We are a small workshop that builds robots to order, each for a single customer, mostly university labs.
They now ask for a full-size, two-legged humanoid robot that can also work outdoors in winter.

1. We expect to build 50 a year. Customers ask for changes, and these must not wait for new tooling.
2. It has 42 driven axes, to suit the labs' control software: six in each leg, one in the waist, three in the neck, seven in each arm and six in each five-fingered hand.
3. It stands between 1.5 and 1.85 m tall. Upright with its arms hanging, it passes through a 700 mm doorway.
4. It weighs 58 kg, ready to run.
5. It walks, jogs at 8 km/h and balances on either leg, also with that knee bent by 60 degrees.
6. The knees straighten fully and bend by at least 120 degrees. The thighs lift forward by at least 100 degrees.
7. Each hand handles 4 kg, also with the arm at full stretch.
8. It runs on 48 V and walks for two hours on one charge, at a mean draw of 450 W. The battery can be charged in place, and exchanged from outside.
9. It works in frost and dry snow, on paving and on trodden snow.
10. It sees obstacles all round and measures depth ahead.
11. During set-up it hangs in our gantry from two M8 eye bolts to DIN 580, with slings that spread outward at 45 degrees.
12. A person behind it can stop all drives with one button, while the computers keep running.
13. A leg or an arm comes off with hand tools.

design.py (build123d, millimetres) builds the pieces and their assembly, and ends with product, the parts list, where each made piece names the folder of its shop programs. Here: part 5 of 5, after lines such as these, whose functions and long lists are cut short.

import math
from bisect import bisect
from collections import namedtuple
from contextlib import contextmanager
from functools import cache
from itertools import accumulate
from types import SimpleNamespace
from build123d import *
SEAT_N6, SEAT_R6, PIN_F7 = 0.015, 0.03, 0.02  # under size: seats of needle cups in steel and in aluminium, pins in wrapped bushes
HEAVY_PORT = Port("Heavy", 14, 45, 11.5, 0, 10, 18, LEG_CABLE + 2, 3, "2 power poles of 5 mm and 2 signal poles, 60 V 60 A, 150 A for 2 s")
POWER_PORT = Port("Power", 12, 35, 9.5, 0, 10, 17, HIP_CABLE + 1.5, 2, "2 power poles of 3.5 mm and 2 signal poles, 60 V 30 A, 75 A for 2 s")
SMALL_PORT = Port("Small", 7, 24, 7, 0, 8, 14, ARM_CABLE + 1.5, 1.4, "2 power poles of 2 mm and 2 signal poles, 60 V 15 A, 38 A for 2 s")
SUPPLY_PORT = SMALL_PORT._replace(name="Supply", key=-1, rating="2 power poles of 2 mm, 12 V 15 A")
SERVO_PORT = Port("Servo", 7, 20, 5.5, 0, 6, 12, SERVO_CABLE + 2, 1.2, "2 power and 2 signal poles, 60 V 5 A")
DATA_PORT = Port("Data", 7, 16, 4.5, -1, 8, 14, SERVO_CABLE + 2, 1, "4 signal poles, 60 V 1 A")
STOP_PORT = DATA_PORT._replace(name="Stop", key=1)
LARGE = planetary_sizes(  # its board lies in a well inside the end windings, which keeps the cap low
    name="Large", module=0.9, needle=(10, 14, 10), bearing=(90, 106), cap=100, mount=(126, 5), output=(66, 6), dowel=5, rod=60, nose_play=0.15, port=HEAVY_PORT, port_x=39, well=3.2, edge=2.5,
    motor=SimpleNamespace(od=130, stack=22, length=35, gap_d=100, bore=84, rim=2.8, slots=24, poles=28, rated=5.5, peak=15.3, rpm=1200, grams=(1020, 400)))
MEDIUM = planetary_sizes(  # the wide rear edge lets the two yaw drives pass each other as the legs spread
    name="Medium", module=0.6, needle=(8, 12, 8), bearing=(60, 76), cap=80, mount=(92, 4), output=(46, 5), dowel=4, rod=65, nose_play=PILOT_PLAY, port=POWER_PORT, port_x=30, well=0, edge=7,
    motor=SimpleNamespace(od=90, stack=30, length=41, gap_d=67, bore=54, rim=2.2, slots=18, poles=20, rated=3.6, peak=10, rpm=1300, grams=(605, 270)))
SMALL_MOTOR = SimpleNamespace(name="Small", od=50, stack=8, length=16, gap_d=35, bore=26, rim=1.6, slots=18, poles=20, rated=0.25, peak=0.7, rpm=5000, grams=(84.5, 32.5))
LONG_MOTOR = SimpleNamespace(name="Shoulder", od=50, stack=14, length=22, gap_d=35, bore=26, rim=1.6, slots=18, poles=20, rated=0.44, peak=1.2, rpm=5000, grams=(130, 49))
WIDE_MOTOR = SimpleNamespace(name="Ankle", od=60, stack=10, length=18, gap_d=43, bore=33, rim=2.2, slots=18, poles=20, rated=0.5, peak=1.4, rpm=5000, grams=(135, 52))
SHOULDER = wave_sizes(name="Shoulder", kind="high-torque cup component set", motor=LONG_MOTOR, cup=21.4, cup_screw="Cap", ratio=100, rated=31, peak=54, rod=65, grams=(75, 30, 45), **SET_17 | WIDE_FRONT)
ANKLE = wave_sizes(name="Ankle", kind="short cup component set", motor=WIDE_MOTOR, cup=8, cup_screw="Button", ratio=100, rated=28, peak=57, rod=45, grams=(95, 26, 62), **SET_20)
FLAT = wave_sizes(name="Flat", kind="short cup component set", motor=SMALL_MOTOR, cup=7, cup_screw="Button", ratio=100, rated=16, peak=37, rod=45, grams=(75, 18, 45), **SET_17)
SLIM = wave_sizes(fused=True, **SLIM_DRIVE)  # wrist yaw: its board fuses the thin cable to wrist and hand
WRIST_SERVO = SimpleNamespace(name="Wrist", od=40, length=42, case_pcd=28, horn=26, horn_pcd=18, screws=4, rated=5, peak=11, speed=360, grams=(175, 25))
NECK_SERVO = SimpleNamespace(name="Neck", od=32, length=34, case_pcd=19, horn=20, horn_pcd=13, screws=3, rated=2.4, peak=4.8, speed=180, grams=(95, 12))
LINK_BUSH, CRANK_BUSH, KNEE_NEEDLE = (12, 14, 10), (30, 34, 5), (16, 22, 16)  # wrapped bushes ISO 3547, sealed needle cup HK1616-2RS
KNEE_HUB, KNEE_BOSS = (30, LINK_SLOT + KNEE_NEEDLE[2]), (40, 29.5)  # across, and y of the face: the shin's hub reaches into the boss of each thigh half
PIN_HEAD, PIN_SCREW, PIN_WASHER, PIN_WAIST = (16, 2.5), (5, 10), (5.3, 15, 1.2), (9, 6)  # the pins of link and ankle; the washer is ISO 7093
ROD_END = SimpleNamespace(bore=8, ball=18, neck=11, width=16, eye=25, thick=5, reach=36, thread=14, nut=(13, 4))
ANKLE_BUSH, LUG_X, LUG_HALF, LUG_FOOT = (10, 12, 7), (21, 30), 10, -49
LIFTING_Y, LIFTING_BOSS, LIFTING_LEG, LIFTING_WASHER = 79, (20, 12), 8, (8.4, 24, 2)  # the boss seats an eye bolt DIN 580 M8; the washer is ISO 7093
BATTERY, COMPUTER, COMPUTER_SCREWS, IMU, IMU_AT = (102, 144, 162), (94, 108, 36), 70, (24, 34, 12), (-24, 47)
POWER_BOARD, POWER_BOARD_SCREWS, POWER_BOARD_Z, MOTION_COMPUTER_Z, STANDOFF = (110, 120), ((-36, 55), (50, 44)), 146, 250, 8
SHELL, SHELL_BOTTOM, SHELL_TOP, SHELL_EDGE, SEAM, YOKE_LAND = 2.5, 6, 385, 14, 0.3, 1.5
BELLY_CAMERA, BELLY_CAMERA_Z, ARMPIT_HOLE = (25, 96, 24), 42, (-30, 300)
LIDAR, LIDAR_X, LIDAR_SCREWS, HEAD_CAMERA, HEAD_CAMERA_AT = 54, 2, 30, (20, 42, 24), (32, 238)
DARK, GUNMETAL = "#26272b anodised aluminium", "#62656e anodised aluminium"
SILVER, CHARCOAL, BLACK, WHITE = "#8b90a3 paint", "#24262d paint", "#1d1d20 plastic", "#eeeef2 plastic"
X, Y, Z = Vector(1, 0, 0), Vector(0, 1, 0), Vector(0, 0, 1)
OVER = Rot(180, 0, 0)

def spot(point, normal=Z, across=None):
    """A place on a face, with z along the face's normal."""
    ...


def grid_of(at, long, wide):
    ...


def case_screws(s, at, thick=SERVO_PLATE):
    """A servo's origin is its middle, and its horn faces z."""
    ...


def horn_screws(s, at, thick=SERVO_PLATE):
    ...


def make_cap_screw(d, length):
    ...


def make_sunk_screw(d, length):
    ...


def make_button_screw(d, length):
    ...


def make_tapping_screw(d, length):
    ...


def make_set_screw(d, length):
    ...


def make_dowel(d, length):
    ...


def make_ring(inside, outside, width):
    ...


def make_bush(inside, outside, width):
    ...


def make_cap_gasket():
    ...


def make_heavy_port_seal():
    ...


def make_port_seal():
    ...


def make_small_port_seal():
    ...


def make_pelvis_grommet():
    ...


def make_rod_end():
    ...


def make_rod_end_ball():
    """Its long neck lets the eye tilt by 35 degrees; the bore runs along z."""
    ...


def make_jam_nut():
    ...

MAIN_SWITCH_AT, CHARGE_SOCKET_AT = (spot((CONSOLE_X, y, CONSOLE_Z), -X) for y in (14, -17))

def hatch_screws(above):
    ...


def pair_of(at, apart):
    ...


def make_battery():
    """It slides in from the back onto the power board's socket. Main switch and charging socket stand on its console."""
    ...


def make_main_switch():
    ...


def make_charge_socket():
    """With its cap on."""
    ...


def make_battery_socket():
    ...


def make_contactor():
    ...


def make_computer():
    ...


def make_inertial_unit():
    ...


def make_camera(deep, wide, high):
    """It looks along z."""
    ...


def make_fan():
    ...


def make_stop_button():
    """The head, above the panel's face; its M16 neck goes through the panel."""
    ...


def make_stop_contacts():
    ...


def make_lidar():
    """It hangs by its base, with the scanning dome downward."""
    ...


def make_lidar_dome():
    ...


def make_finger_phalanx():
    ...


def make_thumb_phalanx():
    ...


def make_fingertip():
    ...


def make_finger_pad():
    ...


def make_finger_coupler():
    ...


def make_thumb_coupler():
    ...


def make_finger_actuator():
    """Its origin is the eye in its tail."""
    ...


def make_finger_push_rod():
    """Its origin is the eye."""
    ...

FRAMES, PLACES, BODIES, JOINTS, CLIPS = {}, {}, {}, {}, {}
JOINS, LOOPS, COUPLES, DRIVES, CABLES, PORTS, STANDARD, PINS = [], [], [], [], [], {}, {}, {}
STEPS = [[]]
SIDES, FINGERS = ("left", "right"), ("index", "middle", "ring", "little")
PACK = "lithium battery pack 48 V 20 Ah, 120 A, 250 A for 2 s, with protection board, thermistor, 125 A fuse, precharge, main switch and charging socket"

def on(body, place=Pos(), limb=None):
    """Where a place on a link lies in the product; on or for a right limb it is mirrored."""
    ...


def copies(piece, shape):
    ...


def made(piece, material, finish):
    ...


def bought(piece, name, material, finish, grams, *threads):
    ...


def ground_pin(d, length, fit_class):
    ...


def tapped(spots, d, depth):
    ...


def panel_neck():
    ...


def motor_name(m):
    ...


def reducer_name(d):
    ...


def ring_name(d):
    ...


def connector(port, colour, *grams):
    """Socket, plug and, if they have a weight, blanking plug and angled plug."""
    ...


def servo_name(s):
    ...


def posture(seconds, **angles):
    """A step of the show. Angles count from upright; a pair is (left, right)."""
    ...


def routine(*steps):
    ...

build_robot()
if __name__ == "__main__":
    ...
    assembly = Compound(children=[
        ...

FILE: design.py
        *copies("Knee washer", make_ring(KNEE_NEEDLE[0] + 0.2, KNEE_HUB[0], 0.9)),  # Knee washer
        *copies("Pin washer", make_ring(*PIN_WASHER)),  # Pin washer
        *copies("Lifting washer", make_ring(*LIFTING_WASHER)),  # Lifting washer
        *copies("Pelvis grommet", make_pelvis_grommet()),  # Pelvis grommet
        *copies("Port seal", make_port_seal()),  # Port seal
        *copies("Heavy port seal", make_heavy_port_seal()),  # Heavy port seal
        *copies("Small port seal", make_small_port_seal()),  # Small port seal
        *copies("Cap gasket", make_cap_gasket()),  # Cap gasket
        *copies("Crank bush", make_bush(*CRANK_BUSH)),  # Crank bush
        *copies("Link bush", make_bush(*LINK_BUSH)),  # Link bush
        *copies("Ankle bush", make_bush(*ANKLE_BUSH)),  # Ankle bush
        *copies("Rod end", make_rod_end()),  # Rod end

        *copies("Rod end ball", make_rod_end_ball()),  # Rod end ball
        *copies("Jam nut", make_jam_nut()),  # Jam nut
        *copies("Insert", make_ring(3, 4, -4)),  # Insert
        *copies("Standoff", make_ring(3, 6, STANDOFF)),  # Standoff
        *copies("Spacer sleeve", make_ring(3.2, 7, STANDOFF)),  # Spacer sleeve
        *copies("Battery", make_battery()),  # Battery
        *copies("Main switch", make_main_switch()),  # Main switch
        *copies("Charge socket", make_charge_socket()),  # Charge socket
        *copies("Battery socket", make_battery_socket()),  # Battery socket
        *copies("Contactor", make_contactor()),  # Contactor
        *copies("Computer", make_computer()),  # Computer
        *copies("Inertial unit", make_inertial_unit()),  # Inertial unit
        *copies("Belly camera", make_camera(*BELLY_CAMERA)),  # Belly camera
        *copies("Head camera", make_camera(*HEAD_CAMERA)),  # Head camera
        *copies("Lidar", make_lidar()),  # Lidar
        *copies("Lidar dome", make_lidar_dome()),  # Lidar dome
        *copies("Fan", make_fan()),  # Fan
        *copies("Stop button", make_stop_button()),  # Stop button
        *copies("Stop contacts", make_stop_contacts()),  # Stop contacts
        *copies("Finger actuator", make_finger_actuator()),  # Finger actuator
        *copies("Finger push rod", make_finger_push_rod()),  # Finger push rod
        *copies("Finger phalanx", make_finger_phalanx()),  # Finger phalanx
        *copies("Thumb phalanx", make_thumb_phalanx()),  # Thumb phalanx
        *copies("Fingertip", make_fingertip()),  # Fingertip
        *copies("Finger coupler", make_finger_coupler()),  # Finger coupler
        *copies("Thumb coupler", make_thumb_coupler()),  # Thumb coupler
        *copies("Finger pad", make_finger_pad()),  # Finger pad
        *copies("Button screw 3x16", make_button_screw(3, 16)),  # Button screw 3x16
        *copies("Button screw 3x6", make_button_screw(3, 6)),  # Button screw 3x6
        *copies("Button screw 3x8", make_button_screw(3, 8)),  # Button screw 3x8
        *copies("Button screw 4x10", make_button_screw(4, 10)),  # Button screw 4x10
        *copies("Button screw 4x12", make_button_screw(4, 12)),  # Button screw 4x12
        *copies("Button screw 4x16", make_button_screw(4, 16)),  # Button screw 4x16
        *copies("Button screw 5x10", make_button_screw(5, 10)),  # Button screw 5x10
        *copies("Button screw 8x12", make_button_screw(8, 12)),  # Button screw 8x12
        *copies("Set screw 5x10", make_set_screw(5, 10)),  # Set screw 5x10
        *copies("Button screw 8x25", make_button_screw(8, 25)),  # Button screw 8x25
        *copies("Cap screw 2.5x10", make_cap_screw(2.5, 10)),  # Cap screw 2.5x10
        *copies("Cap screw 2.5x6", make_cap_screw(2.5, 6)),  # Cap screw 2.5x6
        *copies("Cap screw 3x10", make_cap_screw(3, 10)),  # Cap screw 3x10
        *copies("Cap screw 3x12", make_cap_screw(3, 12)),  # Cap screw 3x12
        *copies("Cap screw 3x20", make_cap_screw(3, 20)),  # Cap screw 3x20
        *copies("Cap screw 4x12", make_cap_screw(4, 12)),  # Cap screw 4x12
        *copies("Cap screw 4x20", make_cap_screw(4, 20)),  # Cap screw 4x20
        *copies("Cap screw 4x30", make_cap_screw(4, 30)),  # Cap screw 4x30
        *copies("Cap screw 5x16", make_cap_screw(5, 16)),  # Cap screw 5x16
        *copies("Dowel 2x12", make_dowel(2, 12)),  # Dowel 2x12
        *copies("Dowel 2x16", make_dowel(2, 16)),  # Dowel 2x16
        *copies("Dowel 2x6", make_dowel(2, 6)),  # Dowel 2x6
        *copies("Dowel 3x12", make_dowel(3, 12)),  # Dowel 3x12
        *copies("Dowel 4x10", make_dowel(4, 10)),  # Dowel 4x10
        *copies("Dowel 4x16", make_dowel(4, 16)),  # Dowel 4x16
        *copies("Dowel 5x10", make_dowel(5, 10)),  # Dowel 5x10
        *copies("Sunk screw 2.5x8", make_sunk_screw(2.5, 8)),  # Sunk screw 2.5x8
        *copies("Sunk screw 3x12", make_sunk_screw(3, 12)),  # Sunk screw 3x12
        *copies("Sunk screw 3x20", make_sunk_screw(3, 20)),  # Sunk screw 3x20
        *copies("Sunk screw 4x12", make_sunk_screw(4, 12)),  # Sunk screw 4x12
        *copies("Sunk screw 3x8", make_sunk_screw(3, 8)),  # Sunk screw 3x8
        *copies("Sunk screw 4x14", make_sunk_screw(4, 14)),  # Sunk screw 4x14
        *copies("Sunk screw 5x14", make_sunk_screw(5, 14)),  # Sunk screw 5x14
        *copies("Sunk screw 5x16", make_sunk_screw(5, 16)),  # Sunk screw 5x16
        *copies("Sunk screw 5x20", make_sunk_screw(5, 20)),  # Sunk screw 5x20
        *copies("Sunk screw 6x16", make_sunk_screw(6, 16)),  # Sunk screw 6x16
        *copies("Sunk screw 6x35", make_sunk_screw(6, 35)),  # Sunk screw 6x35
        *copies("Tapping screw 2.2x6.5", make_tapping_screw(2.2, 6.5)),  # Tapping screw 2.2x6.5
        *copies("Tapping screw 2.2x9.5", make_tapping_screw(2.2, 9.5)),  # Tapping screw 2.2x9.5
        *copies("Tapping screw 2.9x9.5", make_tapping_screw(2.9, 9.5)),  # Tapping screw 2.9x9.5
        *copies("Tapping screw 3.5x9.5", make_tapping_screw(3.5, 9.5)),  # Tapping screw 3.5x9.5
        *copies("Pin 12x22", make_dowel(12 - PIN_F7, 22)),  # Pin 12x22
        *copies("Pin 3x10", make_dowel(3, 10)),  # Pin 3x10
        *copies("Pin 2x22", make_dowel(2, 22)),  # Pin 2x22
        *copies("Pin 2x24", make_dowel(2, 24)),  # Pin 2x24
        *copies("Pin 2x45", make_dowel(2, 45)),  # Pin 2x45
        *copies("Pin 2x60", make_dowel(2, 60)),  # Pin 2x60
        *copies("Pin 2x65", make_dowel(2, 65)),  # Pin 2x65
        *copies("Pin 2x76", make_dowel(2, 76)),  # Pin 2x76
        *copies("Pin 2x82", make_dowel(2, 82)),  # Pin 2x82
    ])
    product = {
        "name": "Tiangong humanoid robot",
        "yearly": 50,
        "pieces": {
            **made("Pelvis rear", "aluminium 7075-T6", DARK),
            **made("Pelvis front", "aluminium 7075-T6", DARK),
            **made("Pelvis top", "aluminium 7075-T6", DARK),
            **made("Hip cradle", "aluminium 7075-T6", DARK),
            **made("Hip trunnion", "aluminium 7075-T6", DARK),
            **made("Hip bracket", "aluminium 7075-T6", DARK),
            **made("Left thigh outer", "aluminium 7075-T6", DARK),
            **made("Left thigh inner", "aluminium 7075-T6", DARK),
            **made("Left knee crank", "aluminium 7075-T6", DARK),
            **made("Left knee cheek", "aluminium 7075-T6", DARK),
            **made("Left shin", "aluminium 7075-T6", DARK),
            **made("Left shoulder yoke", "aluminium 7075-T6", DARK),
            **made("Left elbow bracket", "aluminium 7075-T6", DARK),
            **made("Left forearm link", "aluminium 7075-T6", DARK),
            **made("Left wrist link", "aluminium 7075-T6", DARK),
            **made("Left hand flange", "aluminium 7075-T6", DARK),
            **made("Left palm", "PA12", BLACK),
            **made("Left hand back", "PA12", WHITE),
            **made("Left thumb base", "PA12", BLACK),
            **made("Right thigh outer", "aluminium 7075-T6", DARK),
            **made("Right thigh inner", "aluminium 7075-T6", DARK),
            **made("Right knee crank", "aluminium 7075-T6", DARK),
            **made("Right knee cheek", "aluminium 7075-T6", DARK),
            **made("Right shin", "aluminium 7075-T6", DARK),
            **made("Right shoulder yoke", "aluminium 7075-T6", DARK),
            **made("Right elbow bracket", "aluminium 7075-T6", DARK),
            **made("Right forearm link", "aluminium 7075-T6", DARK),
            **made("Right wrist link", "aluminium 7075-T6", DARK),
            **made("Right hand flange", "aluminium 7075-T6", DARK),
            **made("Right palm", "PA12", BLACK),
            **made("Right hand back", "PA12", WHITE),
            **made("Right thumb base", "PA12", BLACK),
            **made("Knee link", "alloy steel 42CrMo4", "blackened steel"),
            **made("Knee axle", "case-hardening steel 16MnCr5", "chrome"),
            **made("Knee cap", "aluminium 7075-T6", "aluminium"),
            **made("Ankle crank", "aluminium 7075-T6", "aluminium"),
            **made("Long ankle rod", "stainless steel 304", "stainless steel"),
            **made("Short ankle rod", "stainless steel 304", "stainless steel"),
            **made("Ankle cross", "alloy steel 42CrMo4", "nickel"),
            **made("Heel shaft", "alloy steel 42CrMo4", "nickel"),
            **made("Toe lug", "aluminium 7075-T6", DARK),
            **made("Heel lug", "aluminium 7075-T6", DARK),
            **made("Foot plate", "aluminium 7075-T6", DARK),
            **made("Shoulder barrel", "aluminium 7075-T6", DARK),
            **made("Shoulder link", "aluminium 7075-T6", DARK),
            **made("Slim bearing cover", "aluminium 7075-T6", DARK),
            **made("Upper arm tube", "aluminium 7075-T6", DARK),
            **made("Forearm tube", "aluminium 7075-T6", DARK),
            **made("Wrist bracket", "aluminium 7075-T6", DARK),
            **made("Neck yaw bracket", "aluminium 7075-T6", DARK),
            **made("Neck pitch bracket", "aluminium 7075-T6", DARK),
            **made("Neck post", "aluminium 7075-T6", DARK),
            **made("Sole", "rubber NR", "black rubber"),
            **made("Shoe", "PA12", BLACK),
            **made("Torso base", "aluminium 6061-T6", DARK),
            **made("Torso side", "aluminium 6061-T6", DARK),
            **made("Battery tray", "aluminium 6061-T6", DARK),
            **made("Neck deck", "aluminium 6061-T6", DARK),
            **made("Front panel", "aluminium 5052-H32", DARK),
            **made("Chest shell", "PA12", SILVER),
            **made("Back cover", "PA12", SILVER),
            **made("Battery hatch", "PA12", SILVER),
            **made("Yoke", "PA12", CHARCOAL),
            **made("Head frame", "PA12", CHARCOAL),
            **made("Sensor hood", "PA12", CHARCOAL),
            **made("Power board", "FR4", "green"),
            **made("Hand board", "FR4", "green"),
            **made("Large motor housing", "aluminium 7075-T6", DARK),
            **made("Large bearing housing", "aluminium 7075-T6", DARK),
            **made("Large cap", "aluminium 7075-T6", GUNMETAL),
            **made("Large ring gear", "alloy steel 42CrMo4", "blackened steel"),
            **made("Large planet", "case-hardening steel 16MnCr5", "steel"),
            **made("Large sun", "case-hardening steel 16MnCr5", "steel"),
            **made("Large planet pin", "case-hardening steel 16MnCr5", "steel"),
            **made("Large carrier", "aluminium 7075-T6", "aluminium"),
            **made("Large collar", "aluminium 7075-T6", DARK),
            **made("Large retainer", "aluminium 7075-T6", "aluminium"),
            **made("Large rotor hub", "aluminium 7075-T6", "aluminium"),
            **made("Large driver board", "FR4", "green"),
            **bought("Large stator", motor_name(LARGE.motor), "laminated silicon steel", "copper", LARGE.motor.grams[0]),
            **bought("Large rotor", motor_name(LARGE.motor), "steel ring with neodymium magnets", "nickel", LARGE.motor.grams[1]),
            **bought("Large roller bearing outer ring", "crossed roller bearing 90 x 106 x 8", "bearing steel", "ground steel", 75),
            **bought("Large roller bearing inner ring", "crossed roller bearing 90 x 106 x 8", "bearing steel", "ground steel", 55),
            **bought("Large lip seal", "slim shaft seal 96 x 104 x 4", "rubber NBR", "black rubber", 5),
            "Large cap seal": {"bought": "ORING 94x2"},
            **made("Medium motor housing", "aluminium 7075-T6", DARK),
            **made("Medium bearing housing", "aluminium 7075-T6", DARK),
            **made("Medium cap", "aluminium 7075-T6", GUNMETAL),
            **made("Medium ring gear", "alloy steel 42CrMo4", "blackened steel"),
            **made("Medium planet", "case-hardening steel 16MnCr5", "steel"),
            **made("Medium sun", "case-hardening steel 16MnCr5", "steel"),
            **made("Medium planet pin", "case-hardening steel 16MnCr5", "steel"),
            **made("Medium carrier", "aluminium 7075-T6", "aluminium"),
            **made("Medium collar", "aluminium 7075-T6", DARK),
            **made("Medium retainer", "aluminium 7075-T6", "aluminium"),
            **made("Medium rotor hub", "aluminium 7075-T6", "aluminium"),
            **made("Medium driver board", "FR4", "green"),
            **bought("Medium stator", motor_name(MEDIUM.motor), "laminated silicon steel", "copper", MEDIUM.motor.grams[0]),
            **bought("Medium rotor", motor_name(MEDIUM.motor), "steel ring with neodymium magnets", "nickel", MEDIUM.motor.grams[1]),
            **bought("Medium roller bearing outer ring", "crossed roller bearing 60 x 76 x 8", "bearing steel", "ground steel", 52),
            **bought("Medium roller bearing inner ring", "crossed roller bearing 60 x 76 x 8", "bearing steel", "ground steel", 38),
            **bought("Medium lip seal", "slim shaft seal 66 x 74 x 4", "rubber NBR", "black rubber", 5),
            "Medium cap seal": {"bought": "ORING 74x2"},
            **made("Hub spacer", "aluminium 7075-T6", "aluminium"),
            **made("Shoulder gear housing", "aluminium 7075-T6", DARK),
            **bought("Shoulder circular spline", reducer_name(SHOULDER), "cast iron", "grey steel", SHOULDER.grams[0]),
            **bought("Shoulder flexspline", reducer_name(SHOULDER), "alloy steel", "bright steel", SHOULDER.grams[1]),
            **bought("Shoulder wave generator", reducer_name(SHOULDER), "bearing steel", "bright steel", SHOULDER.grams[2]),
            **made("Flat gear housing", "aluminium 7075-T6", DARK),
            **bought("Flat circular spline", reducer_name(FLAT), "cast iron", "grey steel", FLAT.grams[0]),
            **bought("Flat flexspline", reducer_name(FLAT), "alloy steel", "bright steel", FLAT.grams[1]),
            **bought("Flat wave generator", reducer_name(FLAT), "bearing steel", "bright steel", FLAT.grams[2]),
            **made("Slim gear housing", "aluminium 7075-T6", DARK),
            **bought("Slim circular spline", reducer_name(SLIM), "cast iron", "grey steel", SLIM.grams[0]),
            **bought("Slim flexspline", reducer_name(SLIM), "alloy steel", "bright steel", SLIM.grams[1]),
            **bought("Slim wave generator", reducer_name(SLIM), "bearing steel", "bright steel", SLIM.grams[2]),
            **made("Ankle gear housing", "aluminium 7075-T6", DARK),
            **made("Ankle motor can", "aluminium 7075-T6", DARK),
            **made("Ankle rotor shaft", "aluminium 7075-T6", "aluminium"),
            **made("Output flange 20", "aluminium 7075-T6", "aluminium"),
            **made("Cup spacer 20", "aluminium 7075-T6", "aluminium"),
            **bought("Ankle circular spline", reducer_name(ANKLE), "cast iron", "grey steel", ANKLE.grams[0]),
            **bought("Ankle flexspline", reducer_name(ANKLE), "alloy steel", "bright steel", ANKLE.grams[1]),
            **bought("Ankle wave generator", reducer_name(ANKLE), "bearing steel", "bright steel", ANKLE.grams[2]),
            **bought("Ankle stator", motor_name(WIDE_MOTOR), "laminated silicon steel", "copper", WIDE_MOTOR.grams[0]),
            **bought("Ankle rotor", motor_name(WIDE_MOTOR), "steel ring with neodymium magnets", "nickel", WIDE_MOTOR.grams[1]),
            **bought("Ankle roller bearing outer ring", "crossed roller bearing 30 x 55 x 10, sealed", "bearing steel", "ground steel", 72),
            **bought("Ankle roller bearing inner ring", "crossed roller bearing 30 x 55 x 10, sealed", "bearing steel", "ground steel", 48),
            **made("Output flange 17", "aluminium 7075-T6", "aluminium"),
            **made("Cup spacer 17", "aluminium 7075-T6", "aluminium"),
            **made("Output flange 14", "aluminium 7075-T6", "aluminium"),
            **made("Cup spacer 14", "aluminium 7075-T6", "aluminium"),
            **made("Shoulder motor can", "aluminium 7075-T6", DARK),
            **made("Shoulder rotor shaft", "aluminium 7075-T6", "aluminium"),
            **made("Flat motor can", "aluminium 7075-T6", DARK),
            **made("Flat rotor shaft", "aluminium 7075-T6", "aluminium"),
            **made("Slim motor can", "aluminium 7075-T6", DARK),
            **made("Slim rotor shaft", "aluminium 7075-T6", "aluminium"),
            **bought("Shoulder stator", motor_name(LONG_MOTOR), "laminated silicon steel", "copper", LONG_MOTOR.grams[0]),
            **bought("Shoulder rotor", motor_name(LONG_MOTOR), "steel ring with neodymium magnets", "nickel", LONG_MOTOR.grams[1]),
            **made("Small cap", "PA12", BLACK),
            **made("Small driver board", "FR4", "green"),
            **made("Fused driver board", "FR4", "green"),
            **bought("Arm roller bearing outer ring", "crossed roller bearing 30 x 55 x 10, sealed", "bearing steel", "ground steel", 72),
            **bought("Arm roller bearing inner ring", "crossed roller bearing 30 x 55 x 10, sealed", "bearing steel", "ground steel", 48),
            **made("Arm gear housing", "aluminium 7075-T6", DARK),
            **made("Arm bearing cover", "aluminium 7075-T6", DARK),
            **made("Wide output flange 17", "aluminium 7075-T6", "aluminium"),
            **made("Wide output flange 14", "aluminium 7075-T6", "aluminium"),
            **made("Wide cup spacer 17", "aluminium 7075-T6", "aluminium"),
            **made("Wide cup spacer 14", "aluminium 7075-T6", "aluminium"),
            **made("Magnet cup", "aluminium 7075-T6", "aluminium"),
            **made("Link pin", "case-hardening steel 16MnCr5", "chrome"),
            **made("Ankle pin", "case-hardening steel 16MnCr5", "chrome"),
            **made("Lifting lug", "alloy steel 42CrMo4", "nickel"),
            **bought("Small stator", motor_name(SMALL_MOTOR), "laminated silicon steel", "copper", SMALL_MOTOR.grams[0]),
            **bought("Small rotor", motor_name(SMALL_MOTOR), "steel ring with neodymium magnets", "nickel", SMALL_MOTOR.grams[1]),
            **bought("Small roller bearing outer ring", "crossed roller bearing 25 x 41 x 8, sealed", "bearing steel", "ground steel", 29),
            "Hub bearing outer ring": {"bought": "BEARING 6804"},
            "Shaft bearing outer ring": {"bought": "BEARING 688"},
            "Trunnion bearing outer ring": {"bought": "BEARING 6902"},
            **bought("Small roller bearing inner ring", "crossed roller bearing 25 x 41 x 8, sealed", "bearing steel", "ground steel", 21),
            "Hub bearing inner ring": {"bought": "BEARING 6804"},
            "Shaft bearing inner ring": {"bought": "BEARING 688"},
            "Trunnion bearing inner ring": {"bought": "BEARING 6902"},
            **bought("Needle bearing 8", "drawn cup needle bearing HK0808, 8 x 12 x 8", "bearing steel", "steel", 3),
            **bought("Needle bearing 10", "drawn cup needle bearing HK1010, 10 x 14 x 10", "bearing steel", "steel", 4),
            **bought("Needle bearing 16", "drawn cup needle bearing HK1616-2RS, 16 x 22 x 16, a lip seal at each end, greased for life", "bearing steel", "steel", 15),
            **bought("Nose bearing outer ring", "ball bearing MR95-ZZ, 5 x 9 x 3", "bearing steel", "ground steel", 0.4),
            **bought("Nose bearing inner ring", "ball bearing MR95-ZZ, 5 x 9 x 3", "bearing steel", "ground steel", 0.2),
            **bought("Planet washer 8", "thrust washer 8 x 16 x 0.5", "phosphor bronze", "bronze", 0.7),
            **bought("Planet washer 10", "thrust washer 10 x 18 x 0.5", "phosphor bronze", "bronze", 0.8),
            **bought("Large encoder ring", ring_name(LARGE), "bonded neodymium", "dark grey plastic", 2.7),
            **bought("Medium encoder ring", ring_name(MEDIUM), "bonded neodymium", "dark grey plastic", 2.7),
            **bought("Small encoder ring", ring_name(FLAT), "bonded neodymium", "dark grey plastic", 2.6),
            **bought("Encoder magnet", "encoder disc magnet 4 x 2, N42SH, diametrically magnetised, 2 poles", "neodymium", "nickel", 0.2),
            **connector(HEAVY_PORT, "black", 16, 12, 0, 13),
            **connector(POWER_PORT, "black", 8, 6, 2.5, 7),
            **connector(SMALL_PORT, "black", 2.5, 2.5, 1),
            **connector(SUPPLY_PORT, "blue", 2.5, 2.5),
            **connector(SERVO_PORT, "black", 1.5, 1.5, 0.6),
            **connector(DATA_PORT, "green", 1, 1, 0.4),
            **connector(STOP_PORT, "yellow", 1, 1, 0.4),
            **bought("Cable clip 9.5", "nylon P-clip 9.5 mm, 8 wide, M3", "PA6", "black plastic", 0.5),
            **bought("Cable clip 8", "nylon P-clip 8 mm, 8 wide, M3", "PA6", "black plastic", 0.4),
            **bought("Cable clip 6.5", "nylon P-clip 6.5 mm, 8 wide, M3", "PA6", "black plastic", 0.3),
            **bought("Ankle fuse", "sealed in-line fuse holder with mini blade fuse, 58 V 15 A", "PA6", "black plastic", 12),
            **bought("Wrist servo case", servo_name(WRIST_SERVO), "aluminium", DARK, WRIST_SERVO.grams[0], *tapped(case_screws(WRIST_SERVO, Pos(), 0), 3, 6)),
            **bought("Wrist servo horn", servo_name(WRIST_SERVO), "aluminium", "aluminium", WRIST_SERVO.grams[1], *tapped(horn_screws(WRIST_SERVO, Pos(), 0), 3, 6)),
            **bought("Neck servo case", servo_name(NECK_SERVO), "aluminium", DARK, NECK_SERVO.grams[0], *tapped(case_screws(NECK_SERVO, Pos(), 0), 3, 6)),
            **bought("Neck servo horn", servo_name(NECK_SERVO), "aluminium", "aluminium", NECK_SERVO.grams[1], *tapped(horn_screws(NECK_SERVO, Pos(), 0), 3, 6)),
            **bought("Knee washer", "thrust washer 16 x 30 x 0.9", "phosphor bronze", "bronze", 4),
            **bought("Pin washer", "large washer ISO 7093, 5.3 x 15 x 1.2", "stainless steel", "steel", 1.5),
            **bought("Lifting washer", "large washer ISO 7093, 8.4 x 24 x 2", "steel", "blackened steel", 6.2),
            **bought("Pelvis grommet", "self-adhesive grommet strip 7 x 1.5, cut to length", "rubber EPDM", "black rubber", 1),
            **made("Port seal", "silicone", "black rubber"),
            **made("Heavy port seal", "silicone", "black rubber"),
            **made("Small port seal", "silicone", "black rubber"),
            **made("Cap gasket", "foam", "black rubber"),  # closed-cell EPDM
            **bought("Crank bush", "wrapped composite bush 30 x 34 x 5", "steel, bronze and PTFE", "bronze", 8),
            **bought("Link bush", "wrapped composite bush 12 x 14 x 10", "steel, bronze and PTFE", "bronze", 3.2),
            **bought("Ankle bush", "wrapped composite bush 10 x 12 x 7", "steel, bronze and PTFE", "bronze", 2),
            **bought("Rod end", "high-misalignment female rod end M8, bore 8, 35 degrees", "zinc steel", "zinc steel", 28, *tapped([spot((0, 0, -ROD_END.reach), -Z)], ROD_END.bore, ROD_END.thread)),
            **bought("Rod end ball", "high-misalignment female rod end M8, bore 8, 35 degrees", "bearing steel", "chrome", 16),
            "Jam nut": {"bought": "ISO4035 M8"},
            "Insert": {"bought": "INSERT M3x4"},
            **bought("Standoff", "round standoff M3 x 8, tapped through", "brass", "brass", 1.4, *tapped([Pos(0, 0, STANDOFF)], 3, STANDOFF)),
            **bought("Spacer sleeve", "spacer sleeve 3.2 x 7 x 8", "aluminium", "aluminium", 0.7),
            **bought("Battery", PACK, "ABS", "black plastic", 5170, *tapped(hatch_screws(0), 3, 8), *tapped([MAIN_SWITCH_AT, CHARGE_SOCKET_AT], 16, 15)),
            **bought("Main switch", PACK, "PA6", "red plastic", 10, panel_neck()),
            **bought("Charge socket", PACK, "brass", "nickel", 20, panel_neck()),
            **bought("Battery socket", "floating blind-mate board connector, 2 power poles 60 V 150 A, 300 A for 2 s, 4 auxiliary poles 10 A", "PA6", "black plastic", 45),
            **bought("Contactor", "board-mounted DC contactor, 60 V 150 A, 300 A for 2 s, coil 12 V 2 W", "PBT", "black plastic", 70),
            **bought("Computer", "embedded computer 12 V 50 W with CAN, Ethernet and USB", "aluminium", "grey paint", 680, *tapped(grid_of(OVER, COMPUTER_SCREWS, COMPUTER_SCREWS), 3, 7)),
            **bought("Inertial unit", "inertial measurement unit 5 V 0.5 W", "aluminium", "orange paint", 18),
            **bought("Belly camera", "stereo depth camera, wide base, USB 5 V 2 W", "aluminium", GUNMETAL, 75, *tapped(pair_of(OVER, BELLY_CAMERA[1] / 2), 3, 7)),
            **bought("Head camera", "stereo depth camera, short base, USB 5 V 2 W", "aluminium", "black paint", 45, *tapped(pair_of(OVER, HEAD_CAMERA[1] / 2), 3, 7)),
            **bought("Lidar", "360 degree lidar 12 V 6.5 W", "aluminium", "aluminium", 200, *tapped(grid_of(Pos(), LIDAR_SCREWS, LIDAR_SCREWS), 3, 6)),
            **bought("Lidar dome", "360 degree lidar 12 V 6.5 W", "PC", "#1c2a44 plastic", 30),
            **bought("Fan", "axial fan 50 x 50 x 15, 12 V 2 W, 8 l/s", "PBT", "black plastic", 28),
            **bought("Stop button", "emergency stop button head 16 mm, 30 mm mushroom, twist release", "PA6", "red plastic", 12, panel_neck()),
            **bought("Stop contacts", "contact block for emergency stop, 2 NC, 60 V 3 A", "PA6", "black plastic", 14, *tapped([Pos(0, 0, -SHELL)], 16, 10)),
            **bought("Finger actuator", "micro linear servo actuator with CAN driver, 12 V, 70 N rated, 125 N peak, stroke 12", "aluminium", "black paint", 19),
            **bought("Finger push rod", "micro linear servo actuator with CAN driver, 12 V, 70 N rated, 125 N peak, stroke 12", "stainless steel", "steel", 3),
            **made("Finger phalanx", "PA12", WHITE),
            **made("Thumb phalanx", "PA12", WHITE),
            **made("Fingertip", "PA12", WHITE),
            **made("Finger coupler", "stainless steel 304", "stainless steel"),
            **made("Thumb coupler", "stainless steel 304", "stainless steel"),
            **bought("Finger pad", "self-adhesive rubber dome 11 x 7", "rubber NBR", "black rubber", 0.6),
            **{piece: {"bought": name, **({"finish": "blackened steel"} if "screw" in piece else {})} for piece, name in STANDARD.items()},
            **{piece: ground_pin(*sizes) for piece, sizes in PINS.items()},
        },
        "bodies": BODIES,
        "joins": JOINS,
        "joints": list(JOINTS.values()),
        "stops": [{"joint": f"{side} knee", "at": JOINTS[f"{side} knee"]["range"][0], "between": [f"{side.title()} knee crank-1", f"{side.title()} thigh outer-1"]} for side in SIDES],
        "loops": LOOPS,
        "couples": COUPLES,
        "drives": DRIVES,
        # The battery plugs straight into the power board. Its main switch isolates both of its outputs; it is charged in place, through the hatch.
        # 48 V drive rail, 120 A, 250 A for 2 s: from the battery's 125 A fuse through the contactor. One contact of the stop button drops the contactor, the other opens the battery's own drive output.
        #   With the CAN bus it runs through a slow fuse to each branch (amperes of one drive at rated and at peak torque, at full speed):
        #   each leg, 60 A, 2 x 5.3 mm2: hip pitch and knee (17, 48), then through the 15 A fuse in the thigh, 2 x 1.5 mm2, the upper and lower ankle drive (5, 10);
        #   each hip, 30 A, 2 x 2.5 mm2: roll and yaw (12, 34); the waist, 30 A, 2 x 2.5 mm2 (12, 34); the three neck servos, 3 A, 2 x 0.5 and 0.25 mm2;
        #   each arm, 15 A, 2 x 1.5 mm2: shoulder pitch and roll (5, 9), arm yaw, elbow and wrist yaw (2, 6), then through the 5 A fuse on the wrist yaw board, 2 x 0.5 mm2, both wrist servos (1, 2.5) and the hand board (1).
        # Each motor's three phases end on the driver board behind it, which also carries both encoder chips. No joint has a brake.
        # 12 V rails: three converters on the power board, from the battery's auxiliary output through a 7 A fuse. 8 A, 2 x 1 mm2: the motion computer (4.2 A);
        #   8 A, 2 x 1 mm2: the perception computer with its sensors (5 A); 3 A: both fans and the contactor's coil (0.5 A), so that no computer can drop the drives.
        #   They stay on when the stop button is pressed. Each hand board makes 12 V, 3 A for its six actuators.
        # The motion computer has the CAN lines and the inertial unit; the perception computer feeds and reads the lidar and both cameras.
        # The plugs of 48 V, 12 V, data and the stop loop differ in size or key; the stop socket's second mouth is dead.
        "cables": CABLES,
        "order": STEPS[0],
        "tools": [{"on": f"{side.title()} palm-1", "at": on(f"{side} wrist roll", Pos(0, -30, -85)).position, "payload_kg": 4} for side in SIDES],
        "balances": True,
        "show": routine(
            posture(0.8, hip_pitch=(-12, -62), knee=(44, 105), ankle_pitch=(-32, -18), hip_yaw=(0, 0), hip_roll=(2, 3), shoulder_pitch=(-40, 32), shoulder_roll=(20, 20), arm_yaw=(5, 5), elbow=(-95, -88), waist=-12, neck_yaw=12,
                    ankle_roll=(0, 0), wrist_yaw=(0, 0), wrist_pitch=(0, 0), wrist_roll=(0, 0), thumb_swing=(20, 20)),
            posture(0.8, hip_pitch=(-62, -12), knee=(115, 44), ankle_pitch=(5, -32), hip_roll=(3, 2), shoulder_pitch=(32, -40), elbow=(-88, -95), waist=12, neck_yaw=-12, fingers=(70, 70)),
            posture(0.8, hip_pitch=(-12, -62), knee=(44, 115), ankle_pitch=(-32, 5), hip_roll=(2, 3), shoulder_pitch=(-40, 32), elbow=(-95, -88), waist=-12, neck_yaw=12),
            posture(0.9, hip_pitch=(-26, -26), knee=(52, 52), ankle_pitch=(-26, -26), hip_roll=(7, 7), ankle_roll=(-7, -7), hip_yaw=(12, 12), waist=0, neck_yaw=0, neck_pitch=15,
                    shoulder_pitch=(0, -40), elbow=(-30, -50), arm_yaw=(0, -10), fingers=(20, 5), wrist_pitch=(0, 15)),
            posture(0.6, fingers=(20, 60), thumb_swing=(20, 35), thumb_bend=(20, 45), elbow=(-30, -65), wrist_pitch=(0, -10), neck_pitch=0),
            posture(1.1, shoulder_roll=(85, 12), arm_yaw=(85, 0), elbow=(-75, -35), wrist_yaw=(-80, 0), shoulder_pitch=(0, 0), fingers=(2, 20), thumb_swing=(10, 35), waist=20, neck_yaw=25, neck_roll=10),
            posture(0.5, elbow=(-110, -35), wrist_pitch=(-25, 0), wrist_roll=(15, 0), neck_roll=-8),
            posture(0.5, elbow=(-70, -35), wrist_pitch=(20, 0), wrist_roll=(-10, 0), neck_roll=0),
        ),
        "spec": {"grams": 58000, "volts": 48, "watts": 450, "run_hours": 2},  # watts is an estimate of the mean while walking
    }
